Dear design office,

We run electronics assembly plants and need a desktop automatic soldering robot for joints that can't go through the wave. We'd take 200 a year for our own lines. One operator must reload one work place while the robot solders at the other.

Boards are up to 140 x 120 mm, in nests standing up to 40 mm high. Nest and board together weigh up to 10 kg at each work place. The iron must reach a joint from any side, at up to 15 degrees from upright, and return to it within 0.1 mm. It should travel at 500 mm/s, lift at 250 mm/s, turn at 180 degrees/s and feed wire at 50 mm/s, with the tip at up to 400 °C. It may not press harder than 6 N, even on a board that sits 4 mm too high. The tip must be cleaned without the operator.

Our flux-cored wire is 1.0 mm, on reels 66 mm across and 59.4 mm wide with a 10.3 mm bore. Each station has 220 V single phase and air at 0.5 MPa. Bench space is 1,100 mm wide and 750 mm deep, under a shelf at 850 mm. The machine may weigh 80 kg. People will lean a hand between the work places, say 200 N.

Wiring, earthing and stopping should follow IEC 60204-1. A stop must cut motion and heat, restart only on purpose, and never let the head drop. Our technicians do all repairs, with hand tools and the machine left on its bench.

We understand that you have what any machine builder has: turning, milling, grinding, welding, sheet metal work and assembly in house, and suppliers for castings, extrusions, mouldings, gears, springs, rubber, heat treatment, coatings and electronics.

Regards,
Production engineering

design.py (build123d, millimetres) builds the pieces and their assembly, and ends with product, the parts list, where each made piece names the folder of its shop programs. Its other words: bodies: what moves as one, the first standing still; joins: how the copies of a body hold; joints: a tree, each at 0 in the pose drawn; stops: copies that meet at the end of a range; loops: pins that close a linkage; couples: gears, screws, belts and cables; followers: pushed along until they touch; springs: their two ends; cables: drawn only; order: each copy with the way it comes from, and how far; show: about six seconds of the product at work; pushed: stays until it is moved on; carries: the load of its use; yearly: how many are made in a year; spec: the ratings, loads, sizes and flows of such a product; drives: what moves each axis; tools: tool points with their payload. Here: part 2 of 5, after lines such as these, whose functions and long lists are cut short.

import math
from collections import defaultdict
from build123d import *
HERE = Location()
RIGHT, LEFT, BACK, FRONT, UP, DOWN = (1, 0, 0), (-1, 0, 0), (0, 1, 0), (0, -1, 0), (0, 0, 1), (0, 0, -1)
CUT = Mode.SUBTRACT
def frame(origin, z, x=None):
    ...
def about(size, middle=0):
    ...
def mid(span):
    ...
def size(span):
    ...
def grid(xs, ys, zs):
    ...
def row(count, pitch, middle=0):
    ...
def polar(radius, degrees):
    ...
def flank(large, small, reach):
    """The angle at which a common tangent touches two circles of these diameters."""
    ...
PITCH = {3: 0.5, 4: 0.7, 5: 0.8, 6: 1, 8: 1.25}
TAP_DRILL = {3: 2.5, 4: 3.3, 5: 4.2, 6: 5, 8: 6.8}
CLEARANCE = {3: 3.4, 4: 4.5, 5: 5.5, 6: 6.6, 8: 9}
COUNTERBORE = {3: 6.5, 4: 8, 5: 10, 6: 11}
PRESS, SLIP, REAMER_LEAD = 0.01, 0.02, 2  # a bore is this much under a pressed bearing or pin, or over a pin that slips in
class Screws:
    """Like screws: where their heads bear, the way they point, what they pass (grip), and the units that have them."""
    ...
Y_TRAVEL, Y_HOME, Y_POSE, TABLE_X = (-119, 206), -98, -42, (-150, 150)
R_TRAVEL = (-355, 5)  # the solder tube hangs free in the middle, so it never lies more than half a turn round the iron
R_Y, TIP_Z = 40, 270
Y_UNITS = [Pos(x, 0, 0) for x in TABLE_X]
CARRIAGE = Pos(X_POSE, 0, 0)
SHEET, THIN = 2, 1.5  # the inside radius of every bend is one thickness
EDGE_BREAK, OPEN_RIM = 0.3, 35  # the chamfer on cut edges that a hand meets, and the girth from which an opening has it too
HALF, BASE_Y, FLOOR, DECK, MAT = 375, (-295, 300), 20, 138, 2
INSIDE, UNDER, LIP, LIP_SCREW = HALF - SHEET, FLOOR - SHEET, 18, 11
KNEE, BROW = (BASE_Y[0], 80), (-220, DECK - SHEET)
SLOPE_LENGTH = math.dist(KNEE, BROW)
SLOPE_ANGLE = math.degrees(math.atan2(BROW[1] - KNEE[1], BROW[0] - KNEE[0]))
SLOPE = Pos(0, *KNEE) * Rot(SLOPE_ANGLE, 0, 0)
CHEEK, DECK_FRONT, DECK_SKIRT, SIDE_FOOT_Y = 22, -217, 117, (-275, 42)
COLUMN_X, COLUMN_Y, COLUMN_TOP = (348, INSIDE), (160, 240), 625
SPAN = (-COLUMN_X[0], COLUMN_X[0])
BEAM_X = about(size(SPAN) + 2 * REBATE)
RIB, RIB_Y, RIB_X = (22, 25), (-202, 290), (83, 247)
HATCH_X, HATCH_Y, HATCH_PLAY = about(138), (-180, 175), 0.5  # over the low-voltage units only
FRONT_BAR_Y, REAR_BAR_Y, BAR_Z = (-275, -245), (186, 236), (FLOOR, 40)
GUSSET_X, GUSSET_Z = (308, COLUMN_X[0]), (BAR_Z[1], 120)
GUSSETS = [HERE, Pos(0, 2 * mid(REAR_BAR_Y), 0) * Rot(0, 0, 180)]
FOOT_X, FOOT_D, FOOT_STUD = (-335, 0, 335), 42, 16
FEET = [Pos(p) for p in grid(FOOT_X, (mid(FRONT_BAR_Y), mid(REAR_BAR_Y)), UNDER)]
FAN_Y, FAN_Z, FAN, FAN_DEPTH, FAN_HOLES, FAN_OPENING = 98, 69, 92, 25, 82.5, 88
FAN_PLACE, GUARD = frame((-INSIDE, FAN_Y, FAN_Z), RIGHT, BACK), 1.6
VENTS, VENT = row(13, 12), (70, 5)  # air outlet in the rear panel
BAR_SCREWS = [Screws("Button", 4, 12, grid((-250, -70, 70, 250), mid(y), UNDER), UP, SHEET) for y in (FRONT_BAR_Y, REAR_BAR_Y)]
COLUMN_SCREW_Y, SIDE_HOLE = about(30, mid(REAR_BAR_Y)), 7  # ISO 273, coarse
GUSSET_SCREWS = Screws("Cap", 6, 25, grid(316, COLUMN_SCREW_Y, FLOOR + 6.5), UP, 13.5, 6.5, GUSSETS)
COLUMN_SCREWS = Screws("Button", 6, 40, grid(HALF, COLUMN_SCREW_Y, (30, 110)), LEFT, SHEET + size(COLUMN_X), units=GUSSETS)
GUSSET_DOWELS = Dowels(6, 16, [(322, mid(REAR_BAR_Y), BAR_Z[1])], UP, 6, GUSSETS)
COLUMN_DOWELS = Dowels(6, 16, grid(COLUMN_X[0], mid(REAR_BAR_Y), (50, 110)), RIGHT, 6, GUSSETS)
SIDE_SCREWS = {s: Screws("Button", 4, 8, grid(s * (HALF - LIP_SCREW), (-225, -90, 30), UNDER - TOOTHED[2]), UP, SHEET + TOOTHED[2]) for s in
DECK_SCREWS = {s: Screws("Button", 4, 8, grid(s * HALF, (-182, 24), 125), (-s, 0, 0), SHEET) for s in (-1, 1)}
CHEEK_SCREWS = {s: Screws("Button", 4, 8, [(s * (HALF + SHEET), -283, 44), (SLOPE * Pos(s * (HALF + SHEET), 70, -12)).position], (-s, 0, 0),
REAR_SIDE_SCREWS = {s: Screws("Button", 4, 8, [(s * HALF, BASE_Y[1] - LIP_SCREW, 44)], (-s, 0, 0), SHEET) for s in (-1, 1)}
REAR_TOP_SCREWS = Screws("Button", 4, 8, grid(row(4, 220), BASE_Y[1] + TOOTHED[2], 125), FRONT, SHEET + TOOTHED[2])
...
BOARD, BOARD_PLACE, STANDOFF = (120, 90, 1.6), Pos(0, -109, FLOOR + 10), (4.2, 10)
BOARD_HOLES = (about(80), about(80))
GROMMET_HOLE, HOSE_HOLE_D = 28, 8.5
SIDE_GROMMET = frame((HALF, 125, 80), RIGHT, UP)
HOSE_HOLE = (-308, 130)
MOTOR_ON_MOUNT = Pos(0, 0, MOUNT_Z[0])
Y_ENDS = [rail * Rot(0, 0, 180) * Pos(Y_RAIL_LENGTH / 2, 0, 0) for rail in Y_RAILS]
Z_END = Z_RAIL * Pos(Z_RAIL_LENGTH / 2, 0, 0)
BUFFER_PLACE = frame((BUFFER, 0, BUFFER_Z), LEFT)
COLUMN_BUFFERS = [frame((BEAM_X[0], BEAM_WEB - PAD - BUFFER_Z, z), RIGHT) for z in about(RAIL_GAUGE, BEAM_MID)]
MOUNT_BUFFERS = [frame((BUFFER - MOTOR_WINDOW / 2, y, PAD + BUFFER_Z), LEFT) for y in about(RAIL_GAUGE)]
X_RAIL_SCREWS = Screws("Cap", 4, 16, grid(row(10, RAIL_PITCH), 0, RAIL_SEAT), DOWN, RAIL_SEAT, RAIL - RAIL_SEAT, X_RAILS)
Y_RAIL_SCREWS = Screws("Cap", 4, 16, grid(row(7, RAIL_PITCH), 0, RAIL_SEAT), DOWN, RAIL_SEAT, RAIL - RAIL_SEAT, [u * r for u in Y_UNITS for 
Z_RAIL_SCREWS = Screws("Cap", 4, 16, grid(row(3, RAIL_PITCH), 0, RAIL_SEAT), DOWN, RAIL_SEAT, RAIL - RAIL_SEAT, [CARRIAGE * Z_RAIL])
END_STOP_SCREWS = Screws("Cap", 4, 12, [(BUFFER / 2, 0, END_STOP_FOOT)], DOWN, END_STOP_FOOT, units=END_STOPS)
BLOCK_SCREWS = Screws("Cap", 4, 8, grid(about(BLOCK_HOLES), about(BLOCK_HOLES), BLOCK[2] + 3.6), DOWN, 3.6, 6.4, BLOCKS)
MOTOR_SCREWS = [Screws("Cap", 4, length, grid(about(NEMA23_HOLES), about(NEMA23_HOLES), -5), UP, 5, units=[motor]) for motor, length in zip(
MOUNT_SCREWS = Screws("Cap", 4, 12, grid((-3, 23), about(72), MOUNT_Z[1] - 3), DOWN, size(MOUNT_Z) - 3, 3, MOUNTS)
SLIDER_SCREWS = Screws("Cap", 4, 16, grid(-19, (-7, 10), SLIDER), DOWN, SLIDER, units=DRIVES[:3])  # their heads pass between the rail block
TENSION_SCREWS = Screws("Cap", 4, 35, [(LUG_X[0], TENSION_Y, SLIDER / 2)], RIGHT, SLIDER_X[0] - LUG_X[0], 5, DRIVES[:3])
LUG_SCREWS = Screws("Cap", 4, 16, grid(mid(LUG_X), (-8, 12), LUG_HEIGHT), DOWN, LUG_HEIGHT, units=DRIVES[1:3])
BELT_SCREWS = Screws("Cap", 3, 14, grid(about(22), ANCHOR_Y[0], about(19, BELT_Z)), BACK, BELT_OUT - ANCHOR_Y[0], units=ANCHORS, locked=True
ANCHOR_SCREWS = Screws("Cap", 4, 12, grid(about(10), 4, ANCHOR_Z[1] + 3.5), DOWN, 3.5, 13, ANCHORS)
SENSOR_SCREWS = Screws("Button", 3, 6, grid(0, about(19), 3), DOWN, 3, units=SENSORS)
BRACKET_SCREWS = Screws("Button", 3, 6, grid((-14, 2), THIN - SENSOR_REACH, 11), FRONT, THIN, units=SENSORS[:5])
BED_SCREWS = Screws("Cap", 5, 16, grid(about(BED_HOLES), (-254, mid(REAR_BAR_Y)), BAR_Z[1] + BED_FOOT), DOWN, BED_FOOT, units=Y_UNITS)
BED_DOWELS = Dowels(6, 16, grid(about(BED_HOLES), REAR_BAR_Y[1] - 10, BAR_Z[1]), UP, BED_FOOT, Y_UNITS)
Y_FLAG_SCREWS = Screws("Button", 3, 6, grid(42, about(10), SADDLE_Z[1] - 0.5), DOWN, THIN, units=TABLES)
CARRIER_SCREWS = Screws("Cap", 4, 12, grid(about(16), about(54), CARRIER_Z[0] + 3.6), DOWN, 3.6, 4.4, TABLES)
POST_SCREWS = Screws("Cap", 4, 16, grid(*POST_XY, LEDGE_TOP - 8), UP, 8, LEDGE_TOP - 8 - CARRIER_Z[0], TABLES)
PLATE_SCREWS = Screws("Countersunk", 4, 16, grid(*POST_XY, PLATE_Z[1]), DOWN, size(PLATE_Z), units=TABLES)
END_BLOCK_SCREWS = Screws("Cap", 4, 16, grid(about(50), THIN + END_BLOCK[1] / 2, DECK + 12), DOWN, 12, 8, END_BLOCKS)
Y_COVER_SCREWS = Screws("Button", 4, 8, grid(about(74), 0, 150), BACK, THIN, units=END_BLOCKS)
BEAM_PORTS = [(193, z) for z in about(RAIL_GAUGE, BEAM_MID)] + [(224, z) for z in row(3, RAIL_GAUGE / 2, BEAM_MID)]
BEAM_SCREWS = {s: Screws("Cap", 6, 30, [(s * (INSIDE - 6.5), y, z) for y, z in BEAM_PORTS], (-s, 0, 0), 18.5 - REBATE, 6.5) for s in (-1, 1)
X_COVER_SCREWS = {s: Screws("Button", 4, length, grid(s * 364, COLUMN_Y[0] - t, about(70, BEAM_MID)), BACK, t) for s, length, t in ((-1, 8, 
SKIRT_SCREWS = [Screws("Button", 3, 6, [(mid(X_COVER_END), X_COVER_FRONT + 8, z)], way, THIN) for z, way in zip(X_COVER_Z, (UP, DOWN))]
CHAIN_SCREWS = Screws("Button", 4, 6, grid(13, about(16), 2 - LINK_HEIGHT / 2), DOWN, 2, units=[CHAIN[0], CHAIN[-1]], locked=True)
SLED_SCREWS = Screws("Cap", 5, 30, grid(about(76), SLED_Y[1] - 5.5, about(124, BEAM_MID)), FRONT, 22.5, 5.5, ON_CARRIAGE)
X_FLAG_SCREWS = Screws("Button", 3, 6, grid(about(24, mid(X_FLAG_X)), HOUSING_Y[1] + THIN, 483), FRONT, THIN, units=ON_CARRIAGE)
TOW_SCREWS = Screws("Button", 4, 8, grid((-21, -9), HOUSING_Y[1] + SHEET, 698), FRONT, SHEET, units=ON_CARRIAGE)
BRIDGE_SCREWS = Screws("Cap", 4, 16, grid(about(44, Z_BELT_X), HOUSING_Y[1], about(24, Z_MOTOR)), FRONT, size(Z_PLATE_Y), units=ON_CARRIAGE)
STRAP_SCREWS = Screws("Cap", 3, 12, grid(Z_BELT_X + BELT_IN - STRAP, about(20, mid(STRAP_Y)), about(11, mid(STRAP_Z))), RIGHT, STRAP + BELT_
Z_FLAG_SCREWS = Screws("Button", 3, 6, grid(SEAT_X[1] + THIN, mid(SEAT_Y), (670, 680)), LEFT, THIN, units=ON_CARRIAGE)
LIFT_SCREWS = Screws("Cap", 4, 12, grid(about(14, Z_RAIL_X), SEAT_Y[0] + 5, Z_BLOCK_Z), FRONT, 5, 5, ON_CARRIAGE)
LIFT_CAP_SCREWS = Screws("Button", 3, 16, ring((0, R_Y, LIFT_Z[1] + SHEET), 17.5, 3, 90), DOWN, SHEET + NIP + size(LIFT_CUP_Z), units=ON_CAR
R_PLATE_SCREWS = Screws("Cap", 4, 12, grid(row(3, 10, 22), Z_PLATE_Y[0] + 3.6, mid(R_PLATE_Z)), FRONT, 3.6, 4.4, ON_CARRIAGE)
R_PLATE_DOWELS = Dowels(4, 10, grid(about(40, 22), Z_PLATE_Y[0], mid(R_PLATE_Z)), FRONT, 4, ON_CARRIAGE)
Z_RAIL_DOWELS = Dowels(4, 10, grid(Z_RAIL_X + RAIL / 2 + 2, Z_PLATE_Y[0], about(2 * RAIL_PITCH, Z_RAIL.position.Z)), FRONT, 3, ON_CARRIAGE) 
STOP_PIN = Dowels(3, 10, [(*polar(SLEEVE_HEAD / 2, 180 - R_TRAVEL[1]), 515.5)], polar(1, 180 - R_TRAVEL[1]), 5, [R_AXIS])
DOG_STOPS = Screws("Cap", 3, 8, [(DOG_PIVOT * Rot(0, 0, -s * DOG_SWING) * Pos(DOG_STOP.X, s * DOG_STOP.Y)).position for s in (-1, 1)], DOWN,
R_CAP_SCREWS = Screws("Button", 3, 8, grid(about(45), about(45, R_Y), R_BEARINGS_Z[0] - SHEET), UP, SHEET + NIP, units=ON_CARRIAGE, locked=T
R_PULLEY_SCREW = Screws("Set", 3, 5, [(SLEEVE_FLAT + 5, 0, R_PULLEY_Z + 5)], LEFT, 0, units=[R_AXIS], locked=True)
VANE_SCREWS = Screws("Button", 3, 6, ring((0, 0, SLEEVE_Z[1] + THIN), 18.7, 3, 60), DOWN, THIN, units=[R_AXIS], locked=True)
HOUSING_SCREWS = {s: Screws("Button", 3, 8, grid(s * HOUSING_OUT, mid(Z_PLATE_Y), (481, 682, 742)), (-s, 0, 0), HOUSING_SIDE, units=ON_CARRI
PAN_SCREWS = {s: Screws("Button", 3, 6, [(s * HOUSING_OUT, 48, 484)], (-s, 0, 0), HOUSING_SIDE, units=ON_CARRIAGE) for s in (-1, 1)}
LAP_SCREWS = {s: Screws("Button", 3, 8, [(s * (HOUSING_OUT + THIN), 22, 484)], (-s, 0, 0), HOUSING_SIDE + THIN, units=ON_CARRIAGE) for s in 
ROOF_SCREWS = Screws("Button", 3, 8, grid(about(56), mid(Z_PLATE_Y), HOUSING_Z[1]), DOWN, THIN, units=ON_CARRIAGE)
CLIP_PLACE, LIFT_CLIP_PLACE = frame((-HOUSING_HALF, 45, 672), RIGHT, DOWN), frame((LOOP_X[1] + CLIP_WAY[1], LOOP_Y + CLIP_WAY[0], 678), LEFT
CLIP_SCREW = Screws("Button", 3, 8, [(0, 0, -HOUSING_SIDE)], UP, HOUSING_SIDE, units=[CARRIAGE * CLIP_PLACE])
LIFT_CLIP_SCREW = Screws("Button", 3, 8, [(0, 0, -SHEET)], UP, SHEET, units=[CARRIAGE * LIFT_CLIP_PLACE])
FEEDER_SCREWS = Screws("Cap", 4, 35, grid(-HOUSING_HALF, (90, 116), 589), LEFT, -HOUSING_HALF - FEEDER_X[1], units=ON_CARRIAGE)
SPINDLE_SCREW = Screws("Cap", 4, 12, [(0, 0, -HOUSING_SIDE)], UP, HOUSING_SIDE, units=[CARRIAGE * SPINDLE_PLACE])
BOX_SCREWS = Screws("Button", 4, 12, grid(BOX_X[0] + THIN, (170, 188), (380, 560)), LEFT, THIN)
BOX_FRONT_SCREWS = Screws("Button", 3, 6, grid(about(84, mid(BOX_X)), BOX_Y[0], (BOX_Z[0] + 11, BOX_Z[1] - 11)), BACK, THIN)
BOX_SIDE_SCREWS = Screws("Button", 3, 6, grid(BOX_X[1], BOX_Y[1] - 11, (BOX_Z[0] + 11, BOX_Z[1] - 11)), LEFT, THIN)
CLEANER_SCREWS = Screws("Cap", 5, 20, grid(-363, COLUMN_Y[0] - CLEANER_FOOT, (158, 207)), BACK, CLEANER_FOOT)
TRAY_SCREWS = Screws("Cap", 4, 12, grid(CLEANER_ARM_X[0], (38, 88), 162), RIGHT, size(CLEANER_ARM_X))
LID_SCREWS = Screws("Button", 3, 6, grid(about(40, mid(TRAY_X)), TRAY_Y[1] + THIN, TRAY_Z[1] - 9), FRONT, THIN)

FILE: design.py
BOARD_SCREWS = Screws("Button", 3, 6, grid(*BOARD_HOLES, BOARD[2]), DOWN, BOARD[2], units=[BOARD_PLACE])
PENDANT_SCREWS = Screws("Cap", 3, 8, grid(about(25), 0, 0), DOWN, SHEET, units=[PENDANT_PLACE])  # D-sub 9
FILTER_SCREWS = Screws("Button", 4, 8, grid(about(28), 0, -SHEET), UP, SHEET, units=[FILTER_PLACE])
EARTH_SCREWS = {sheet: Screws("Button", 4, 12, [(0, 0, -t)], UP, t, units=[stud]) for sheet, stud in EARTHS.items() for t in [THIN if "Control" in sheet else SHEET]}
LUG_TOPS = [lugs[-1] * Pos(0, 0, EARTH_LUG) for lugs in LUGS.values()]
CHASSIS_SCREWS = Screws("Button", 4, 8, grid(about(166), about(size(CHASSIS_Y) - 18, mid(CHASSIS_Y)), CHASSIS_Z[1]), DOWN, size(CHASSIS_Z))
SUPPLY_THREAD = 3  # no screw may go deeper into a supply
MOTOR_SUPPLY_SCREWS = Screws("Button", 4, 5, grid(about(150), about(50), -SHEET), UP, SHEET, units=[MOTOR_SUPPLY_PLACE])
LOGIC_SUPPLY_SCREWS = Screws("Button", 3, 5, grid(about(55), 0, -SHEET), UP, SHEET, units=[LOGIC_SUPPLY_PLACE])
SUPPLY_PLATE_SCREWS = [Screws("Button", 4, 8, grid(x, y, BAR_Z[1] + SHEET), DOWN, SHEET) for x, y in (((275, 302), mid(FRONT_BAR_Y)), ((278, 298), REAR_BAR_Y[0] + 9))]
HEATER_SUPPLY_SCREWS = Screws("Button", 3, 4, grid(about(78), 0, -THIN), UP, THIN, units=[HEATER_SUPPLY_PLACE])


def ear_screws(case, places, length=6, washer=0):
    return Screws("Button", 3, length, grid(about(case[0] - 2 * EAR[2]), 0, EAR[1] + washer), DOWN, EAR[1] + washer, units=places)


DRIVER_SCREWS, CONTROLLER_SCREWS = ear_screws(DRIVER, DRIVERS), ear_screws(CONTROLLER, [CONTROLLER_PLACE])
RELAY_SCREWS, VALVE_SCREWS = ear_screws(RELAY, [RELAY_PLACE], 8), ear_screws(VALVE, VALVES, 8)
TERMINAL_SCREWS, BOX_TERMINAL_SCREWS = ear_screws(LONG_TERMINALS, [BASE_TERMINALS], 8), ear_screws(SHORT_TERMINALS, [BOX_TERMINALS])
HEAD_TERMINAL_SCREWS = ear_screws(SHORT_TERMINALS, [CARRIAGE * HEAD_TERMINALS], washer=WASHER_M3[2])

# ---------------------------------------------------------------- Every thread in sheet under 3 mm is a clinch nut
NUT_PLACES, NUTS = defaultdict(list), defaultdict(list)


def add_nuts(sheet, t, *groups, only=None, way_out=()):
    for group in groups:
        for unit in group.units if only is None else [group.units[only]]:
            places = [place * Rot(180, 0, 0) for place in group.places(group.grip + t, unit)]
            NUTS[sheet].append(([f"Clinch nut M{group.d}-{len(NUT_PLACES[group.d]) + k + 1}" for k in range(len(places))], [list(places[0].z_axis.direction * 4), *way_out]))
            NUT_PLACES[group.d] += places


add_nuts("Bottom plate-1", SHEET, CHASSIS_SCREWS, RELAY_SCREWS, VALVE_SCREWS, TERMINAL_SCREWS)
add_nuts("Left side-1", SHEET, SIDE_SCREWS[-1], CHEEK_SCREWS[-1])
add_nuts("Right side-1", SHEET, SIDE_SCREWS[1], CHEEK_SCREWS[1])
add_nuts("Rear panel-1", SHEET, *REAR_SIDE_SCREWS.values())
add_nuts("Deck-1", SHEET, *DECK_SCREWS.values(), REAR_TOP_SCREWS, END_BLOCK_SCREWS)
add_nuts("Chain bracket-1", SHEET, CHAIN_SCREWS, only=1)
add_nuts("Housing bottom-1", THIN, *PAN_SCREWS.values(), *LAP_SCREWS.values())
add_nuts("Control box-1", THIN, BOX_FRONT_SCREWS, BOX_TERMINAL_SCREWS)
add_nuts("Control box-1", THIN, BOX_SIDE_SCREWS, way_out=([0, -30, 0], [30, 0, 0]))
add_nuts("Cleaner box-1", THIN, TRAY_SCREWS, LID_SCREWS)  # these four are the hardened kind for stainless sheet
for bracket in range(len(BRACKET_SCREWS.units)):
    add_nuts(f"Sensor bracket-{bracket + 1}", THIN, SENSOR_SCREWS, only=bracket)


# ================================================================ Features
def block(x, y, z, mode=Mode.ADD):
    with Locations((mid(x), mid(y), mid(z))):
        Box(size(x), size(y), size(z), mode=mode)


def disc(d, z, at=(0, 0), mode=Mode.ADD):
    with Locations((*at, mid(z))):
        Cylinder(d / 2, size(z), mode=mode)


def holes(places, d, depth):
    with Locations(*places):
        Cylinder(d / 2, depth, align=(Align.CENTER, Align.CENTER, Align.MAX), mode=CUT)


def countersinks(places, d):
    with Locations(*places):
        Cone(1, d / 2, d / 2 - 1, align=(Align.CENTER, Align.CENTER, Align.MAX), mode=CUT)


def tapped(places, d, depth):
    holes(places, d, depth)
    holes(places, TAP_DRILL[d], depth + 2 * PITCH[d])


def reamed(places, d, depth, blind):
    holes(places, d, depth)
    if blind:
        holes(places, round(d) - 0.2, depth + REAMER_LEAD)


def seat(place, d, depth):
    """A bore for a bearing or shaft, with its lead-in."""
    holes([place], d, depth)
    with Locations(place):
        Cone(d / 2, d / 2 + 0.4, 0.4, align=(Align.CENTER, Align.CENTER, Align.MAX), mode=CUT)


def prism(sketch, axis, span, mode=Mode.ADD, at=HERE):
    """Extrudes a sketch drawn in (y, z), (x, z) or (x, y) along x, y or z."""
    plane = {"x": Plane.YZ.offset(min(span)), "y": Plane.XZ.offset(-max(span)), "z": Plane.XY.offset(min(span))}[axis]
    plane = Plane(at * plane.location)
    extrude(plane * sketch, size(span), dir=plane.z_dir, mode=mode)


def turned(*profile, mode=Mode.ADD):
    """Revolves a closed profile of (diameter, z) about z."""
    revolve(Plane.XZ * outline(*((d / 2, z) for d, z in profile)), Axis.Z, mode=mode)


def outline(*corners):
    """A polygon; a third number rounds that corner."""
    with BuildSketch() as sketch:
        Polygon(*(c[:2] for c in corners), align=None)
        for u, v, radius in (c for c in corners if len(c) == 3):
            fillet(sketch.vertices().sort_by_distance((u, v, 0))[0], radius)
    return sketch.sketch


def panel(u, v, radius=0):
    with BuildSketch() as sketch:
        with Locations((mid(u), mid(v))):
            RectangleRounded(size(u), size(v), radius) if radius else Rectangle(size(u), size(v))
    return sketch.sketch


def rounds(d, *spots):
    with BuildSketch() as sketch:
        with Locations(*spots):
            Circle(d / 2)
    return sketch.sketch


def slots(spots, travel, width, angle=0):
    with BuildSketch() as sketch:
        with Locations(*spots):
            SlotCenterToCenter(travel, width, rotation=angle)
    return sketch.sketch


def arc_slot(radius, sweep, width):
    with BuildSketch() as sketch:
        with BuildLine(mode=Mode.PRIVATE):
            arc = CenterArc((0, 0), radius, 90 - sweep / 2, sweep)
        SlotArc(arc, width)
    return sketch.sketch


def hexagon(across):
    with BuildSketch() as sketch:
        RegularPolygon(across / 2, 6, major_radius=False)
    return sketch.sketch


def bent(t, *points):
    """The section of a bent sheet: the metal lies to the left of the line through the points."""
    line = [Vector(p) for p in points]
    normals = [(b - a).normalized().rotate(Axis.Z, 90) for a, b in zip(line, line[1:])]
    near, far = [], []
    for p, before, after in zip(line, normals[:1] + normals, normals + normals[-1:]):
        q, turn = p + (before + after) * (t / (1 + before.dot(after))), before.cross(after).Z
        radii = [(), ()] if abs(turn) < 1e-6 else [(2 * t,), (t,)] if turn > 0 else [(t,), (2 * t,)]
        near.append((p.X, p.Y, *radii[0]))
        far.append((q.X, q.Y, *radii[1]))
    return outline(*near, *reversed(far))


def trough(t, across, back, rim):
    """A bent U by its outside sizes: its back lies at one height, its two rims at another."""
    a, b = across if rim > back else reversed(across)
    return bent(t, (a, rim), (a, back), (b, back), (b, rim))


def break_edges(part, *sides, also=()):
    """Chamfers the cut rim of the outermost faces on each side; where a bend begins there is no rim."""
    faces, rim = part.faces(), list(also)
    for side in map(Vector, sides):
        outward = Axis((0, 0, 0), side)
        wires = [wire for skin in faces.filter_by(outward).group_by(outward)[-1] for wire in skin.wires() if wire == skin.outer_wire() or wire.length > OPEN_RIM]
        border = [edge for wire in wires for edge in wire.edges() if edge not in rim]
        rim += [edge for face in faces for edge in face.edges() if edge in border and abs(face.normal_at(edge @ 0.5).dot(side)) < 0.5]
    chamfer(rim, EDGE_BREAK)


def earth_hole(sheet):
    """The powder coat is masked off round it, so that the lug lies on bare steel."""
    EARTH_SCREWS[sheet].clear(EARTHS[sheet])


def cutout(place, sizes, depth):
    prism(panel(about(sizes[0]), about(sizes[1])), "z", (-depth, 0), CUT, place)


# ================================================================ Base
def make_bottom_plate():
    with BuildPart() as part:
        prism(panel(about(2 * (INSIDE - SHEET)), (BASE_Y[0] + 4, BASE_Y[1] - 4), 3), "z", (UNDER, FLOOR))
        holes([Pos(0, 0, SHEET) * foot for foot in FEET], CLEARANCE[8], SHEET)
        for screws in (*BAR_SCREWS, *SIDE_SCREWS.values()):
            screws.clear()
        for screws, place in ((MOTOR_SUPPLY_SCREWS, MOTOR_SUPPLY_PLACE), (LOGIC_SUPPLY_SCREWS, LOGIC_SUPPLY_PLACE)):
            holes(screws.places(-SHEET, place), 10, SHEET)  # room for the heads under the supplies' plates
        for screws in (CHASSIS_SCREWS, RELAY_SCREWS, VALVE_SCREWS, TERMINAL_SCREWS):
            for unit in screws.units:
                screws.clinch(SHEET, unit)
        earth_hole("Bottom plate")
        prism(slots([(EARTHS["Front shell"].position.X, BASE_Y[0])], 2 * LIP_SCREW, 10, 90), "z", (UNDER, FLOOR), CUT)  # passes the shell's earth screw
        break_edges(part, DOWN)
    return part.part


def make_chassis_plate():
    with BuildPart() as part:
        prism(panel(about(2 * CHASSIS_HALF), CHASSIS_Y, 3), "z", CHASSIS_Z)
        CHASSIS_SCREWS.clear()
        for screws in (DRIVER_SCREWS, CONTROLLER_SCREWS):
            for unit in screws.units:
                screws.tap(size(CHASSIS_Z), unit)
        holes(BOARD_SCREWS.places(BOARD[2], BOARD_PLACE), *STANDOFF)
    return part.part


def make_motor_supply_plate():
    """Steps up onto the front bar, where its screws can be reached with the front panel off."""
    step = FRONT_BAR_Y[1] + 3
    with BuildPart() as part:
        prism(bent(SHEET, (step - 30, BAR_Z[1]), (step, BAR_Z[1]), (step, FLOOR), (-20, FLOOR)), "x", SUPPLY_PLATE_X[0])
        MOTOR_SUPPLY_SCREWS.clear(MOTOR_SUPPLY_PLACE)
        SUPPLY_PLATE_SCREWS[0].clear()
    return part.part


def make_logic_supply_plate():
    """Steps up onto the rear bar, where its screws can be reached with the rear panel off."""
    step = REAR_BAR_Y[0] - 3
    with BuildPart() as part:
        prism(bent(SHEET, (84, FLOOR), (step, FLOOR), (step, BAR_Z[1]), (step + 20, BAR_Z[1])), "x", SUPPLY_PLATE_X[1])
        LOGIC_SUPPLY_SCREWS.clear(LOGIC_SUPPLY_PLACE)
        SUPPLY_PLATE_SCREWS[1].clear()
    return part.part


def make_base_side(side, broken=True):
    inset, rear = 2 * SHEET + 0.5, BASE_Y[1]
    front, knee = KNEE[0] + inset, KNEE[1] - inset * math.tan(math.radians(45 - SLOPE_ANGLE / 2))
    brow = front + (DECK - knee) / math.tan(math.radians(SLOPE_ANGLE))
    foot = [(side * (HALF - LIP), FLOOR), (side * HALF, FLOOR), (side * HALF, FLOOR + LIP)]
    low, relief = FLOOR + 2 * SHEET, SIDE_FOOT_Y[1] + SHEET
    with BuildPart() as part:
        prism(outline((front, low), (relief, low), (relief, FLOOR), (rear, FLOOR), (rear, DECK), (brow, DECK), (front, knee)), "x", (side * INSIDE, side * HALF))
        prism(bent(SHEET, *foot[::side]), "y", SIDE_FOOT_Y)
        SIDE_SCREWS[side].clinch(SHEET)
        CHEEK_SCREWS[side].clinch(SHEET)
        DECK_SCREWS[side].clear()
        REAR_SIDE_SCREWS[side].clear()
        holes(COLUMN_SCREWS.places(0, GUSSETS[side < 0]), SIDE_HOLE, SHEET)  # the powder coat is masked off under the heads and against the column
        if side < 0:
            holes([FAN_PLACE], FAN_OPENING, SHEET)
            FAN_SCREWS.clear(FAN_PLACE)
        else:
            holes([SIDE_GROMMET], GROMMET_HOLE, SHEET)
            earth_hole("Right side")
        if broken:
            inner_sill = part.edges().sort_by_distance((side * INSIDE, mid((relief, rear)), FLOOR))[0]
            break_edges(part, (side, 0, 0), BACK, also=[inner_sill])
    return part.part


def make_left_side():
    return make_base_side(-1)


def make_right_side():
    return make_base_side(1)


def make_front_shell():
    width, relief = about(2 * (HALF + SHEET)), 2.5
    mitre = CHEEK * math.tan(math.radians(45 - SLOPE_ANGLE / 2)) + 0.3
    upper, lower = (SLOPE * Pos(0, mitre, -CHEEK)).position, (SLOPE * Pos(0, relief, -2 * SHEET)).position
    with BuildPart() as part:
        prism(bent(SHEET, (BROW[0] + 15, BROW[1]), BROW, KNEE, (KNEE[0], FLOOR), (KNEE[0] + LIP, FLOOR)), "x", about(2 * (INSIDE - SHEET)))
        # Cheeks that lap over the sides, mitred at the knee
        prism(trough(SHEET, width, KNEE[0], KNEE[0] + CHEEK), "z", (FLOOR + SHEET + relief, KNEE[1] - relief))
        prism(trough(SHEET, width, 0, -CHEEK), "y", (relief, SLOPE_LENGTH - relief), at=SLOPE)
        gap = outline((KNEE[0] + 2 * SHEET, KNEE[1] - relief), (KNEE[0] + CHEEK, KNEE[1] - mitre), (upper.Y, upper.Z), (lower.Y, lower.Z))
        for side in (-1, 1):
            prism(gap, "x", (side * HALF, side * (HALF + SHEET)), CUT)
            CHEEK_SCREWS[side].clear()
        earth_hole("Front shell")
        holes([START_PLACE, STOP_PLACE], BUTTON_THREAD + 0.3, SHEET)  # IEC 60947, 22.3
        for place, sizes in ((USB_PLACE, USB_CUTOUT), (PENDANT_PLACE, PENDANT_CUTOUT), (ROCKER_PLACE, ROCKER_CUTOUT)):
            cutout(place, sizes, SHEET)
        PENDANT_SCREWS.clear(PENDANT_PLACE)
        break_edges(part, LEFT, RIGHT)
    return part.part


def make_rear_panel():
    rear = BASE_Y[1]
    with BuildPart() as part:
        # Flanges at both ends take the screws from the sides
        prism(trough(SHEET, (-INSIDE, INSIDE), rear, rear - LIP), "z", (FLOOR + 2.5 * SHEET, DECK))
        prism(bent(SHEET, (rear - LIP, FLOOR), (rear, FLOOR), (rear, FLOOR + LIP)), "x", about(2 * INSIDE - 5 * SHEET))
        prism(slots([(x, 75) for x in VENTS], *VENT, 90), "y", (rear - SHEET, rear), CUT)
        cutout(INLET_PLACE, INLET_CUTOUT, SHEET)
        holes([FILTER_PLACE], 13, SHEET)
        FILTER_SCREWS.clear(FILTER_PLACE)
        earth_hole("Rear panel")
        for screws in REAR_SIDE_SCREWS.values():
            screws.clinch(SHEET)
        REAR_TOP_SCREWS.clear()
        break_edges(part, BACK)
    return part.part


def deck_openings(z, slot_end=DECK_SLOT[1][1]):
    for x in TABLE_X:
        prism(panel(about(DECK_SLOT[0], x), (DECK_SLOT[1][0], slot_end), 3), "z", z, CUT)
    for side in (-1, 1):
        block((side * (COLUMN_X[0] - 1), side * HALF), about(size(COLUMN_Y) + 2, mid(COLUMN_Y)), z, CUT)


def make_deck():
    rear, z = BASE_Y[1] - SHEET, (DECK - SHEET, DECK)
    with BuildPart() as part:
        prism(bent(SHEET, (rear, DECK_SKIRT), (rear, DECK), (DECK_FRONT, DECK)), "x", about(2 * (INSIDE - 3 * SHEET)))
        prism(trough(SHEET, (-INSIDE, INSIDE), DECK, DECK_SKIRT), "y", (DECK_FRONT + 20, COLUMN_Y[0] - 1))
        deck_openings(z)
        prism(panel(HATCH_X, HATCH_Y, 5), "z", z, CUT)
        disc(HOSE_HOLE_D, z, HOSE_HOLE, CUT)
        for screws in (*DECK_SCREWS.values(), REAR_TOP_SCREWS):
            screws.clinch(SHEET)
        for place in END_BLOCKS:
            END_BLOCK_SCREWS.clinch(SHEET, place)
    return part.part


def make_deck_rib():
    flange, web = RIB
    with BuildPart() as part:
        prism(bent(SHEET, (0, -web), (0, 0), (-flange, 0)), "y", about(size(RIB_Y)))
    return part.part


def make_deck_hatch():
    x, y = (about(size(span) - 2 * HATCH_PLAY, mid(span)) for span in (HATCH_X, HATCH_Y))
    with BuildPart() as part:
        prism(panel(x, y, 5), "z", (DECK - SHEET, DECK))
        disc(10, (DECK - SHEET, DECK), (0, y[0] + 15), CUT)
    return part.part


def make_deck_mat():
    z = (DECK, DECK + MAT)
    with BuildPart() as part:
        block((-HALF, HALF), (DECK_FRONT, BASE_Y[1]), z)
        deck_openings(z, BASE_Y[1] + 10)
        disc(HOSE_HOLE_D + 7, z, HOSE_HOLE, CUT)
        for place in END_BLOCKS:
            prism(panel(about(END_BLOCK[0] + 2), about(END_BLOCK[1] + 2, THIN + END_BLOCK[1] / 2)), "z", z, CUT, place)
    return part.part


def cross_bar(y, screws):
    block(SPAN, y, BAR_Z)
    holes([Pos(x, mid(y), BAR_Z[1]) for x in FOOT_X], 8, size(BAR_Z))
    screws.tap()
    for unit in Y_UNITS:
        BED_SCREWS.tap(at=unit)


def make_front_bar():
    with BuildPart() as part:
        cross_bar(FRONT_BAR_Y, BAR_SCREWS[0])
        SUPPLY_PLATE_SCREWS[0].tap()
    return part.part


def make_rear_bar():
    with BuildPart() as part:
        cross_bar(REAR_BAR_Y, BAR_SCREWS[1])
        SUPPLY_PLATE_SCREWS[1].tap()
        for place in GUSSETS:
            GUSSET_SCREWS.clear(place)
            COLUMN_SCREWS.tap(at=place)
            GUSSET_DOWELS.press(at=place)
        for unit in Y_UNITS:
            BED_DOWELS.press(at=unit)
    return part.part


def make_column_block():
    with BuildPart() as part:
        block(GUSSET_X, REAR_BAR_Y, GUSSET_Z)
        GUSSET_SCREWS.tap()
        COLUMN_SCREWS.tap()
        # The slot lets the block line up with the bar's sawn end
        prism(slots([GUSSET_DOWELS.spots[0][:2]], 2, GUSSET_DOWELS.d + 0.05), "z", (GUSSET_Z[0], GUSSET_Z[0] + GUSSET_DOWELS.proud + 1), CUT)
        COLUMN_DOWELS.press()
    return part.part


def beam_rebate(side, mode=CUT):
    """The ledge runs out under the shoulder, which leaves no inside corner."""
    x = (side * SPAN[1], side * BEAM_X[1])
    block(x, (COLUMN_Y[0], BEAM_Y[1]), BEAM_Z, mode)
    block(x, COLUMN_Y, (BEAM_Z[0], BEAM_Z[0] + 14), mode)


def make_column(side):
    with BuildPart() as part:
        block([side * x for x in COLUMN_X], COLUMN_Y, (FLOOR + 1, COLUMN_TOP))
        beam_rebate(side)
        COLUMN_SCREWS.clear(GUSSETS[side < 0])
        COLUMN_DOWELS.slip(size(COLUMN_X), GUSSETS[side < 0])
        BEAM_SCREWS[side].clear()
        countersinks(BEAM_SCREWS[side].places(-BEAM_SCREWS[side].sunk), COUNTERBORE[6] + 2 * EDGE_BREAK)
        X_COVER_SCREWS[side].tap()
        if side < 0:
            TENSION_SCREWS.clear(X_DRIVE)
            CLEANER_SCREWS.tap()
            tapped(COLUMN_BUFFERS, 4, BUFFER_STUD + 1.5)
        else:
            BOX_SCREWS.tap()
        break_edges(part, UP)
    return part.part


def make_left_column():
    return make_column(-1)


def make_right_column():
    return make_column(1)


# ================================================================ Pieces that the belt drives share
def make_idler_slider():
    with BuildPart() as part:
        prism(panel(SLIDER_X, about(SLIDER_WIDTH), 2), "z", (0, SLIDER))
        prism(slots([s[:2] for s in SLIDER_SCREWS.spots], TENSION_PLAY, CLEARANCE[4]), "z", (0, SLIDER), CUT)
        disc(STUD_HOLE, (0, SLIDER), mode=CUT)
        tapped(TENSION_SCREWS.places(TENSION_SCREWS.grip), 4, 16)
    return part.part


def make_idler_stud():
    (low, high), (a, b), spigot, d = STUD_Z, STUD_GROOVE, STUD_HOLE + STUD_PRESS, STUD_JOURNAL
    with BuildPart() as part:
        turned((0, low), (spigot - 1, low), (spigot, low + 1), (spigot, SLIDER), (STUD_COLLAR, SLIDER), (STUD_COLLAR, IDLER_Z - 1), (SPACER_D, IDLER_Z - 1),
               (SPACER_D, IDLER_Z), (d, IDLER_Z), (d, a), (E_CLIP[0], a), (E_CLIP[0], b), (d, b), (d, high - 0.5), (d - 1, high), (0, high))
    return part.part


def make_motor_mount():
    """Open toward the belt clamp; its two uprights carry the buffers."""
    face = MOUNT_BUFFERS[0].position.X
    with BuildPart() as part:
        prism(panel(about(MOUNT_LENGTH), about(2 * BED_SIDE), 2), "z", MOUNT_Z)
        for y in about(RAIL_GAUGE):
            block((face, face + BUFFER), about(BUFFER, y), (MOUNT_Z[1], PAD + BUFFER_Z + BUFFER / 2))
        disc(NEMA23_PILOT + 0.2, MOUNT_Z, mode=CUT)
        block((-MOUNT_LENGTH, 0), about(30), MOUNT_Z, CUT)
        block((-MOUNT_LENGTH, face), about(2 * BED_SIDE), (MOUNT_STEP, MOUNT_Z[1]), CUT)
        holes(MOUNT_BUFFERS, 4, BUFFER)
        MOTOR_SCREWS[0].tap(size(MOUNT_Z), MOTOR_ON_MOUNT)
        MOUNT_SCREWS.clear()
    return part.part

def make_tension_lug():
    """Its upright carries the deck under the cover's front block, so the cover takes its height from the bed."""
    with BuildPart() as part:
        block((LUG_X[0], LUG_UPRIGHT[1]), about(SLIDER_WIDTH), (0, LUG_HEIGHT))
        block(LUG_UPRIGHT, about(SLIDER_WIDTH), (LUG_HEIGHT, DECK - SHEET - BED_WEB))
        LUG_SCREWS.clear()
        TENSION_SCREWS.clear()
    return part.part


def make_end_stop():
    """Its foot lies at the rail's end, which keeps it from turning."""
    with BuildPart() as part:
        block((0.5, 2 * BUFFER), about(BUFFER), (0, END_STOP_FOOT))
        block((BUFFER, 2 * BUFFER), about(BUFFER), (0, BUFFER_Z + BUFFER / 2))
        holes([BUFFER_PLACE], 4, BUFFER)
        END_STOP_SCREWS.clear()
    return part.part


def make_belt_anchor():
    with BuildPart() as part:
        block(about(ANCHOR_LENGTH), ANCHOR_Y, ANCHOR_Z)
        block(about(ANCHOR_LENGTH), (ANCHOR_Y[1], BELT_IN), about(BELT_WIDTH, BELT_Z))
        # Five teeth of each belt end lie in these grooves
        prism(slots([(x, BELT_Z) for x in row(10, BELT_PITCH)], BELT_WIDTH + 1, GROOVE[0], 90), "y", (ANCHOR_Y[1], BELT_IN), CUT)
        BELT_SCREWS.clear()
        ANCHOR_SCREWS.tap()
    return part.part


def anchor_seat(place):
    """The pocket that lines a belt anchor up with its screws."""
    prism(slots([(0, mid(ANCHOR_Y))], ANCHOR_LENGTH - 1, size(ANCHOR_Y) + 0.3), "z", (ANCHOR_Z[1] - ANCHOR_POCKET, ANCHOR_Z[1]), CUT, place)
    ANCHOR_SCREWS.clear(place)


def make_belt_plate():
    with BuildPart() as part:
        prism(panel(about(ANCHOR_LENGTH), about(BELT_WIDTH + 10, BELT_Z), 2), "y", (BELT_OUT, BELT_OUT + BELT_PLATE))
        BELT_SCREWS.tap(BELT_PLATE)
    return part.part


def make_tube(d, bore, length):
    with BuildPart() as part:
        disc(d, (0, length))
        disc(bore, (0, length), mode=CUT)
    return part.part


def make_short_spacer():
    return make_tube(SPACER_D, SPACER_BORE, SHORT_SPACER)


def make_long_spacer():
    a, b = SPACER_NOSE, LONG_SPACER - SPACER_NOSE
    return make_round((SPACER_BORE, 0), (SPACER_D, 0), (SPACER_D, a), (SPACER_COLLAR, a), (SPACER_COLLAR, b), (SPACER_D, b), (SPACER_D, LONG_SPACER), (SPACER_BORE, LONG_SPACER))


def make_abutment_ring():
    return make_tube(*ABUTMENT)


def make_sensor_bracket():
    with BuildPart() as part:
        prism(bent(THIN, (-SENSOR_REACH, 16), (-SENSOR_REACH, -THIN), (15, -THIN)), "x", (-20, 8))
        SENSOR_SCREWS.clinch(THIN)
        BRACKET_SCREWS.clear()
    return part.part


def mount_seat(place, mode=CUT):
    prism(panel(about(MOTOR_WINDOW), about(2 * BED_SIDE)), "z", (MOUNT_Z[0], PAD + SHOULDER), mode, place)


def motor_window(place, mode=CUT, run_out=0):
    x = about(MOTOR_WINDOW + run_out, run_out / 2)
    prism(panel(x, about(MOTOR_WINDOW), 6.5), "z", (-WEB - 0.5, MOUNT_Z[0]), mode, place)


# ================================================================ Y units
def bed_section(stock=0):
    """The extruded section; stock is left on the rail seats. The left rail lies against a shoulder."""
    low, leg, top = BAR_Z[1], BED_SIDE - BED_WALL, BED_TOP + stock
    half = [(leg, BED_WEB - WEB, 2), (leg, low), (BED_WIDTH / 2, low), (BED_WIDTH / 2, low + BED_FOOT), (BED_SIDE, low + BED_FOOT, 1)]
    edge = -(RAIL_GAUGE + RAIL) / 2 + stock
    return [*half, (BED_SIDE, top), (CHANNEL / 2, top), (CHANNEL / 2, BED_WEB), (-CHANNEL / 2, BED_WEB), (-CHANNEL / 2, top), (edge, top),
            (edge, BED_TOP + SHOULDER), (-BED_SIDE, BED_TOP + SHOULDER), *((-c[0], *c[1:]) for c in reversed(half))]


def make_y_bed():
    with BuildPart() as part:
        prism(outline(*bed_section()), "y", BED_Y)
        for rail in Y_RAILS:
            Y_RAIL_SCREWS.tap(at=rail)
        for end in Y_ENDS:
            END_STOP_SCREWS.tap(at=end)
        MOUNT_SCREWS.tap(at=Y_MOUNT)
        SLIDER_SCREWS.tap(WEB, Y_DRIVE)
        LUG_SCREWS.tap(WEB, Y_DRIVE)
        BRACKET_SCREWS.tap(BED_WALL, Y_SENSOR)
        BED_SCREWS.clear()
        BED_DOWELS.slip(BED_FOOT)
        mount_seat(Y_MOUNT)
        motor_window(Y_MOUNT, run_out=10)
    return part.part


def make_y_saddle():
    flag_seat = Y_FLAG_SCREWS.spots[0][2] - THIN
    with BuildPart() as part:
        prism(panel(about(SADDLE[0]), about(SADDLE[1]), 3), "z", SADDLE_Z)
        for y in about(SADDLE[1] - 16):
            block(about(NECK), about(16, y), (SADDLE_Z[1], CARRIER_Z[0]))
        prism(panel((36, SADDLE[0]), about(Y_FLAG_NECK + 1), 3.5), "z", (flag_seat, SADDLE_Z[1]), CUT)
        for place in Y_BLOCKS:
            BLOCK_SCREWS.clear(place)
        anchor_seat(Y_ANCHOR)
        CARRIER_SCREWS.tap()
        Y_FLAG_SCREWS.tap(size(SADDLE_Z))
    return part.part


def make_y_flag():
    x, top = BED_SIDE + SENSOR_REACH + THIN / 2, Y_FLAG_SCREWS.spots[0][2]
    with BuildPart() as part:
        prism(bent(THIN, (x, Y_FLAG_BOTTOM), (x, top), (38.5, top)), "y", about(Y_FLAG_NECK))
        block((x - THIN, x), about(Y_FLAG_LENGTH), (Y_FLAG_BOTTOM, Y_FLAG_BOTTOM + 12))
        Y_FLAG_SCREWS.clear()
    return part.part


def make_table_carrier():
    with BuildPart() as part:
        block(about(TABLE[0]), about(TABLE[1]), (CARRIER_Z[0], LEDGE_TOP))
        block(about(TABLE[0] - 2 * POST[0]), about(TABLE[1]), (CARRIER_Z[1], LEDGE_TOP), CUT)
        CARRIER_SCREWS.clear()
        POST_SCREWS.clear()
    return part.part


def make_table_post():
    height = PLATE_Z[0] - LEDGE_TOP
    with BuildPart() as part:
        block(about(POST[0]), about(POST[1]), (0, height))
        tapped([frame((0, 0, height), UP), frame((0, 0, 0), DOWN)], 4, 10)
    return part.part


def make_fixture_plate():
    with BuildPart() as part:
        prism(panel(about(TABLE[0]), about(TABLE[1]), 1), "z", PLATE_Z)
        chamfer(part.edges().filter_by(Plane.XY), EDGE_BREAK)
        PLATE_SCREWS.clear()
        holes(grid(*FIXTURE_HOLES, PLATE_Z[1]), 4, size(PLATE_Z))  # M4 for the fixture
        holes(grid(FIXTURE_PINS, 0, PLATE_Z[1]), 3, size(PLATE_Z))  # reamed for its locating pins
    return part.part


def make_y_cover():
    with BuildPart() as part:
        prism(trough(THIN, about(Y_COVER_WIDTH), Y_COVER_TOP, Y_COVER_TOP - Y_COVER_SKIRT), "y", about(size(Y_COVER_Y) - 5 * THIN, mid(Y_COVER_Y)))
        prism(trough(THIN, Y_COVER_Y, Y_COVER_TOP, DECK + MAT + 1), "x", about(Y_COVER_WIDTH - 5 * THIN))
        for end in COVER_ENDS:
            Y_COVER_SCREWS.clear(end)
        break_edges(part, LEFT, RIGHT, FRONT, BACK)
    return part.part


def make_cover_block():
    with BuildPart() as part:
        block(about(END_BLOCK[0]), (THIN, THIN + END_BLOCK[1]), (DECK, DECK + 20))
        END_BLOCK_SCREWS.clear()
        Y_COVER_SCREWS.tap(END_BLOCK[1])
    return part.part


# ================================================================ Bridge
def beam_section(stock=0):
    """Outline and hollow of the extruded section; stock is left on the rail seats. The lower rail lies on a shoulder."""
    (front, rear), (low, high), face = BEAM_Y, BEAM_Z, BEAM_WEB - PAD - stock
    pads, channel, room = about(2 * BED_SIDE, BEAM_MID), about(CHANNEL, BEAM_MID), (low + BEAM_WALL, high - BEAM_WALL)
    edge, ridge, wall = BEAM_MID - (RAIL_GAUGE + RAIL) / 2 + stock, BEAM_WEB - PAD - SHOULDER, rear - BEAM_WALL
    outside = [(front, low), (rear, low, 2), (rear, high, 2), (front, high), (front, room[1]), (BEAM_WEB, room[1], 2), (BEAM_WEB, pads[1], 2), (face, pads[1]),
               (face, channel[1]), (BEAM_WEB, channel[1]), (BEAM_WEB, channel[0]), (face, channel[0]), (face, edge), (ridge, edge), (ridge, pads[0]),
               (BEAM_WEB, pads[0], 2), (BEAM_WEB, room[0], 2), (front, room[0])]
    ribs = [corner for a, b in (about(BEAM_RIB[1], z) for _, z in BEAM_PORTS[2:]) for corner in ((wall, a, 1), (BEAM_RIB[0], a, 2), (BEAM_RIB[0], b, 2), (wall, b, 1))]
    return outside, [(BEAM_WEB + WEB, room[0], 1), (wall, room[0], 2), *ribs, (wall, room[1], 2), (BEAM_WEB + WEB, room[1], 0.5)]


def make_beam():
    outside, hollow = beam_section()
    window = (about(MOTOR_WINDOW, X_MOTOR), about(MOTOR_WINDOW, BEAM_MID))
    with BuildPart() as part:
        prism(outline(*outside), "x", BEAM_X)
        prism(outline(*hollow), "x", BEAM_X, CUT)
        # The motor passes through the web and the rear wall
        mount_seat(X_MOUNT)
        motor_window(X_MOUNT)
        prism(panel(*window, 6.5), "y", (BEAM_WEB + WEB, BEAM_Y[1]), CUT)
        MOUNT_SCREWS.tap(at=X_MOUNT)
        for rail in X_RAILS:
            X_RAIL_SCREWS.tap(at=rail)
        SLIDER_SCREWS.tap(WEB, X_DRIVE)
        for screws in BEAM_SCREWS.values():
            screws.tap()
        for sensor in X_SENSORS:
            BRACKET_SCREWS.tap(BEAM_WALL, sensor)
        CHAIN_SCREWS.tap(BEAM_WALL, CHAIN[0])
    return part.part


def make_x_cover():
    """Its right end is open, so that it draws out to the left through the carriage."""
    y, half = COLUMN_Y[0], X_COVER_HALF
    step = [(half, X_COVER_FRONT + THIN), (THIN - half, X_COVER_FRONT + THIN), (THIN - half, y), (-INSIDE, y)]
    (low, high), rim = X_COVER_Z, X_COVER_FRONT + X_COVER_SKIRT
    with BuildPart() as part:
        prism(bent(THIN, *step), "z", about(size(X_COVER_Z) - 5 * THIN, BEAM_MID))
        prism(bent(THIN, (rim, high), (X_COVER_FRONT, high), (X_COVER_FRONT, low), (rim, low)), "x", (2.5 * THIN - half, half))
        for screws in (X_COVER_SCREWS[-1], *SKIRT_SCREWS):
            screws.clear()
        foot_end = part.edges().sort_by_distance((-INSIDE, y - THIN, BEAM_MID))[0]
        break_edges(part, FRONT, UP, DOWN, also=[foot_end])
    return part.part


def make_x_cover_end():
    y, z = COLUMN_Y[0], about(size(X_COVER_Z) - 2 * THIN, BEAM_MID)
    with BuildPart() as part:
        block(X_COVER_END, (X_COVER_FRONT + 2 * THIN, y), z)
        block((X_COVER_END[1], INSIDE - 1), (y - X_COVER_FOOT, y), z)
        X_COVER_SCREWS[1].clear()
        for screws in SKIRT_SCREWS:
            screws.tap()
    return part.part


def make_x_carriage():  # reaches round the cover with two ribs
    with BuildPart() as part:
        block(about(2 * HOUSING_HALF), (HOUSING_Y[1], SLED_Y[1]), SLED_Z)
        block(about(2 * HOUSING_HALF), (HOUSING_Y[1], SLED_Y[0]), about(size(SLED_Z) - 2 * SLED_RIB, BEAM_MID), CUT)
        for place in X_BLOCKS:
            BLOCK_SCREWS.clear(place)
        anchor_seat(X_ANCHOR)
        SLED_SCREWS.clear()
    return part.part


def make_x_flag():
    top = BEAM_Z[0] - SENSOR_REACH + THIN / 2
    with BuildPart() as part:
        prism(bent(THIN, (X_FLAG_REACH, top), (HOUSING_Y[1], top), (HOUSING_Y[1], HOUSING_Z[0] + 2)), "x", X_FLAG_X)
        X_FLAG_SCREWS.clear()
    return part.part


def make_chain_bracket():
    top, y = CHAIN_TOP + SHEET, HOUSING_Y[1]
    with BuildPart() as part:
        prism(bent(SHEET, (CHAIN_START[1] + LINK_WIDTH / 2, top), (y, top), (y, top - 48)), "x", (-27, -3))
        TOW_SCREWS.clear()
        CHAIN_SCREWS.clinch(SHEET, CARRIAGE.inverse() * CHAIN[-1])
    return part.part


# ================================================================ Z and R unit
def make_z_plate():
    t, face = size(Z_PLATE_Y), Z_PLATE_Y[0]
    with BuildPart() as part:
        block(about(2 * HOUSING_HALF), Z_PLATE_Y, (HOUSING_Z[0], HOUSING_ROOF))
        prism(rounds(LOOM_HOLE_D, LOOM_HOLE), "y", Z_PLATE_Y, CUT)
        prism(slots([(x, z) for x, _, z in BRIDGE_SCREWS.spots], BRIDGE_PLAY, CLEARANCE[4], 90), "y", Z_PLATE_Y, CUT)
        Z_RAIL_SCREWS.tap(t, Z_RAIL)
        prism(rounds(STUD_HOLE, (Z_BELT_X, Z_IDLER)), "y", Z_PLATE_Y, CUT)
        prism(panel(*STRAP_WAY[:2], 6.5), "y", (face, face + STRAP_WAY[2]), CUT)
        prism(slots([(Z_BELT_X, Z_MOTOR)], BRIDGE_PLAY, 22, 90), "y", (face, face + 4), CUT)
        Z_RAIL_DOWELS.press(t)
        R_PLATE_DOWELS.press(t)
        SENSOR_SCREWS.tap(t, Z_SENSOR)
        END_STOP_SCREWS.tap(t, Z_END)
        for screws in (SLED_SCREWS, X_FLAG_SCREWS, TOW_SCREWS):
            screws.tap(t)
        for screws in (*HOUSING_SCREWS.values(), ROOF_SCREWS):
            screws.tap()
        R_PLATE_SCREWS.clear()
    return part.part


def make_motor_bridge():  # open below for the belt
    y = (Z_MOTOR_FACE, Z_PLATE_Y[0])
    with BuildPart() as part:
        block(about(NEMA23 - 1, Z_BELT_X), y, about(NEMA23 - 1, Z_MOTOR))
        prism(slots([(Z_BELT_X, Z_MOTOR - NEMA23 / 2)], NEMA23, BRIDGE_GAP, 90), "y", y, CUT)
        holes([frame((Z_BELT_X, Z_MOTOR_FACE, Z_MOTOR), FRONT)], NEMA23_PILOT + 0.2, 2)
        MOTOR_SCREWS[3].tap(at=Z_MOTOR_PLACE)
        BRIDGE_SCREWS.tap()
    return part.part


def make_z_seat():
    (left, right), (low, high), lug = SEAT_X, SEAT_Z, Z_BELT_X + BELT_OUT
    with BuildPart() as part:
        prism(outline((left, low), (right, low), (right, high), (lug, high), (lug, STRAP_Z[0]), (left, STRAP_Z[0] - 14, 10)), "y", SEAT_Y)
        block((lug, left + 1), (SEAT_Y[1], STRAP_Y[1]), STRAP_Z)
        BLOCK_SCREWS.clear(Z_BLOCK)
        LIFT_SCREWS.clear()
        STRAP_SCREWS.tap(8)
        Z_FLAG_SCREWS.tap()
    return part.part


def make_belt_strap():  # holds six teeth of the endless Z belt on the seat's lug, with two screws at each edge
    face = Z_BELT_X + BELT_IN
    with BuildPart() as part:
        block((face - STRAP, face), STRAP_Y, about(size(STRAP_Z) + 1, mid(STRAP_Z)))
        prism(slots([(mid(STRAP_Y), z) for z in row(6, BELT_PITCH, mid(STRAP_Z))], BELT_WIDTH - 1, GROOVE[0]), "x", (face - GROOVE[1], face), CUT)
        STRAP_SCREWS.clear()
    return part.part


def make_z_flag():
    with BuildPart() as part:
        prism(panel(Z_FLAG_Y, Z_FLAG_Z, 1), "x", (SEAT_X[1], SEAT_X[1] + THIN))
        Z_FLAG_SCREWS.clear()
    return part.part


def make_lift_arm():  # holds the top of the spline shaft
    (left, right), rear, r = SEAT_X, SEAT_Y[0], LIFT_BOSS / 2
    with BuildPart() as part:
        prism(outline((-r, R_Y - r, r - 1), (r, R_Y - r, r - 1), (r, R_Y + r + 2, 10), (right - 4, rear - 6), (right - 4, rear), (left, rear), (left, rear - 14, 7), (-r, R_Y + r - 6, 10)),
              "z", LIFT_Z)
        block(about(2 * LIFT_BOSS), about(LIFT_BOSS + 6, R_Y), (LIFT_CUP_Z[0], LIFT_Z[1]), CUT)
        disc(LIFT_MOUTH, LIFT_Z, (0, R_Y), CUT)
        LIFT_CAP_SCREWS.tap(LIFT_CUP_Z[0] - LIFT_Z[0])
        LIFT_SCREWS.tap()
    return part.part


def make_lift_cup():
    """Seats the lift bearing (H7). It floats on its screws: with Z down the spline centres it, and then they are tightened."""
    with BuildPart() as part:
        disc(LIFT_BOSS, LIFT_CUP_Z)
        seat(Pos(0, 0, LIFT_CUP_Z[1]), BEARING_6902[2], BEARING_6902[3] - NIP)
        disc(LIFT_MOUTH, LIFT_CUP_Z, mode=CUT)
        holes(LIFT_CAP_SCREWS.places(0, Pos(0, -R_Y)), LIFT_CAP_SCREWS.d + LIFT_FLOAT, LIFT_CAP_SCREWS.grip)
    return part.part


def make_lift_cap():  # its tab carries a cable clip
    z, (x, y, top) = (LIFT_Z[1], LIFT_Z[1] + SHEET), LIFT_CLIP_PLACE.position
    with BuildPart() as part:
        prism(panel(about(LIFT_BOSS), about(LIFT_BOSS + 2, R_Y + 1), 12), "z", z)
        prism(bent(SHEET, (0, z[0]), (x + SHEET, z[0]), (x + SHEET, top + 5)), "y", about(10, y))
        block((0, LIFT_BOSS / 2), (y, R_Y), z)
        disc(LIFT_MOUTH, z, (0, R_Y), CUT)
        LIFT_CAP_SCREWS.clear()
        LIFT_CLIP_SCREW.clear(LIFT_CLIP_PLACE)
    return part.part


def make_r_plate():
    x, y, z = R_MOTOR
    reach = NEMA17 / 2 + 1
    with BuildPart() as part:
        block(about(2 * R_PLATE_HALF), R_PLATE_Y, R_PLATE_Z)
        prism(panel((x - NEMA17, x + reach), (y - reach, y + NEMA17), 6.5), "z", (z, R_PLATE_Z[1]), CUT)
        # The motor slides in slots to tension the belt
        spots = [p[:2] for p in grid(about(NEMA17_HOLES, x), about(NEMA17_HOLES, y), 0)]
        prism(slots([(x, y)], R_PLAY, NEMA17_PILOT + 0.5, 90), "z", R_PLATE_Z, CUT)
        prism(slots(spots, R_PLAY, CLEARANCE[3] + 0.1, 90), "z", R_PLATE_Z, CUT)
        seat(frame((0, R_Y, R_PLATE_Z[0]), DOWN), BEARING_6807[2], size(R_BEARINGS_Z) - NIP)
        disc(BEARING_6807[2] - 4, R_PLATE_Z, (0, R_Y), CUT)
        R_CAP_SCREWS.tap()
        R_PLATE_SCREWS.tap()
        R_PLATE_DOWELS.slip()
        tapped([DOG_PIVOT], 5, 11)
        DOG_STOPS.tap()
        BRACKET_SCREWS.tap(at=R_SENSOR)
    return part.part


def make_r_cap():
    z = (R_BEARINGS_Z[0] - SHEET, R_BEARINGS_Z[0])
    with BuildPart() as part:
        prism(panel(about(54), about(54, R_Y), 4), "z", z)
        disc(BEARING_6807[2] - 4, z, (0, R_Y), CUT)
        R_CAP_SCREWS.clear()
    return part.part


def make_stop_dog():
    z = (0, DOG_HEIGHT)
    with BuildPart() as part:
        disc(DOG_BOSS, z)
        for d, reach in (DOG_NOSE, DOG_TAIL):
            (u, v), (p, q) = polar(DOG_BOSS / 2, flank(DOG_BOSS, d, reach)), polar(d / 2, flank(DOG_BOSS, d, reach))
            disc(d, z, (reach, 0))
            prism(outline((u, -v), (reach + p, -q), (reach + p, q), (u, v)), "z", z)
        disc(6, z, mode=CUT)
    return part.part


def make_rotating_sleeve():
    (low, high), journal, shoulder, neck = SLEEVE_Z, BEARING_6807[0], R_BEARINGS_Z[1], R_PLATE_Z[1] + 1
    relief, (a, b) = SLEEVE_RELIEF
    with BuildPart() as part:
        turned((SLEEVE_MOUTH, low), (journal - 1, low), (journal, low + 0.5), (journal, a), (relief, a), (relief, b), (journal, b), (journal, shoulder),
               (SLEEVE_COLLAR, shoulder), (SLEEVE_COLLAR, neck), (SLEEVE_HEAD, neck), (SLEEVE_HEAD, high), (SLEEVE_MOUTH, high))
        seat(Pos(0, 0, high), SPLINE_NUT_D, size(SPLINE_NUT_Z))
        block((SLEEVE_FLAT, journal), about(journal), about(5, R_PULLEY_SCREW.spots[0][2]), CUT)
        holes([KEY_PLACE * Pos(0, 0, 0.5)], 5, KEY_LENGTH)
        STOP_PIN.press(KEY_LENGTH)
        VANE_SCREWS.tap()
    return part.part


def make_home_vane():  # also keeps the spline nut in the sleeve
    """A half moon: the sensor tells which half of the turn R is in, and home is the edge that passes it in the middle of the range."""
    z = (SLEEVE_Z[1], SLEEVE_Z[1] + THIN)
    with BuildPart() as part:
        disc(2 * VANE_REACH, z)
        prism(panel(about(3 * VANE_REACH), (0, 2 * VANE_REACH)), "z", z, CUT, Rot(0, 0, -mid(R_TRAVEL)))
        disc(SLEEVE_HEAD + 1, z)
        disc(SLEEVE_MOUTH, z, mode=CUT)
        VANE_SCREWS.clear()
    return part.part


def make_housing_side(side):
    x = (side * HOUSING_HALF, side * HOUSING_OUT)
    with BuildPart() as part:
        block(x, (R_PLATE_Y[0], HOUSING_Y[1]), (HOUSING_Z[0], HOUSING_ROOF))
        for screws in (HOUSING_SCREWS, PAN_SCREWS, LAP_SCREWS):
            screws[side].clear()
        if side < 0:
            prism(rounds(MEMBRANE_HOLE, MEMBRANE), "x", x, CUT)
            FEEDER_SCREWS.clear()
            SPINDLE_SCREW.clear(SPINDLE_PLACE)
            CLIP_SCREW.clear(CLIP_PLACE)
        else:
            HEAD_TERMINAL_SCREWS.tap(HOUSING_SIDE, HEAD_TERMINALS)
    return part.part


def make_housing_left():
    return make_housing_side(-1)


def make_housing_right():
    return make_housing_side(1)


def make_housing_front():
    (front, rear), (low, high), width = HOUSING_Y, HOUSING_Z, 2 * (HOUSING_OUT + THIN)
    with BuildPart() as part:
        prism(trough(THIN, about(width), front, front + HOUSING_LAP), "z", (low, high - 2.5 * THIN))
        prism(bent(THIN, (rear, high), (front, high), (front, low)), "x", about(width - 5 * THIN))
        for screws in (*LAP_SCREWS.values(), ROOF_SCREWS):
            screws.clear()
        break_edges(part, LEFT, RIGHT, FRONT, UP)
    return part.part


def make_housing_bottom():
    low = HOUSING_Z[0]
    with BuildPart() as part:
        prism(trough(THIN, about(2 * HOUSING_HALF), low, low + 14), "y", (HOUSING_Y[0] + 2, Z_PLATE_Y[0] - 0.5))
        disc(SLEEVE_MOUTH, (low, low + THIN), (0, R_Y), CUT)
        for screws in (*PAN_SCREWS.values(), *LAP_SCREWS.values()):
            screws.clinch(THIN)
    return part.part
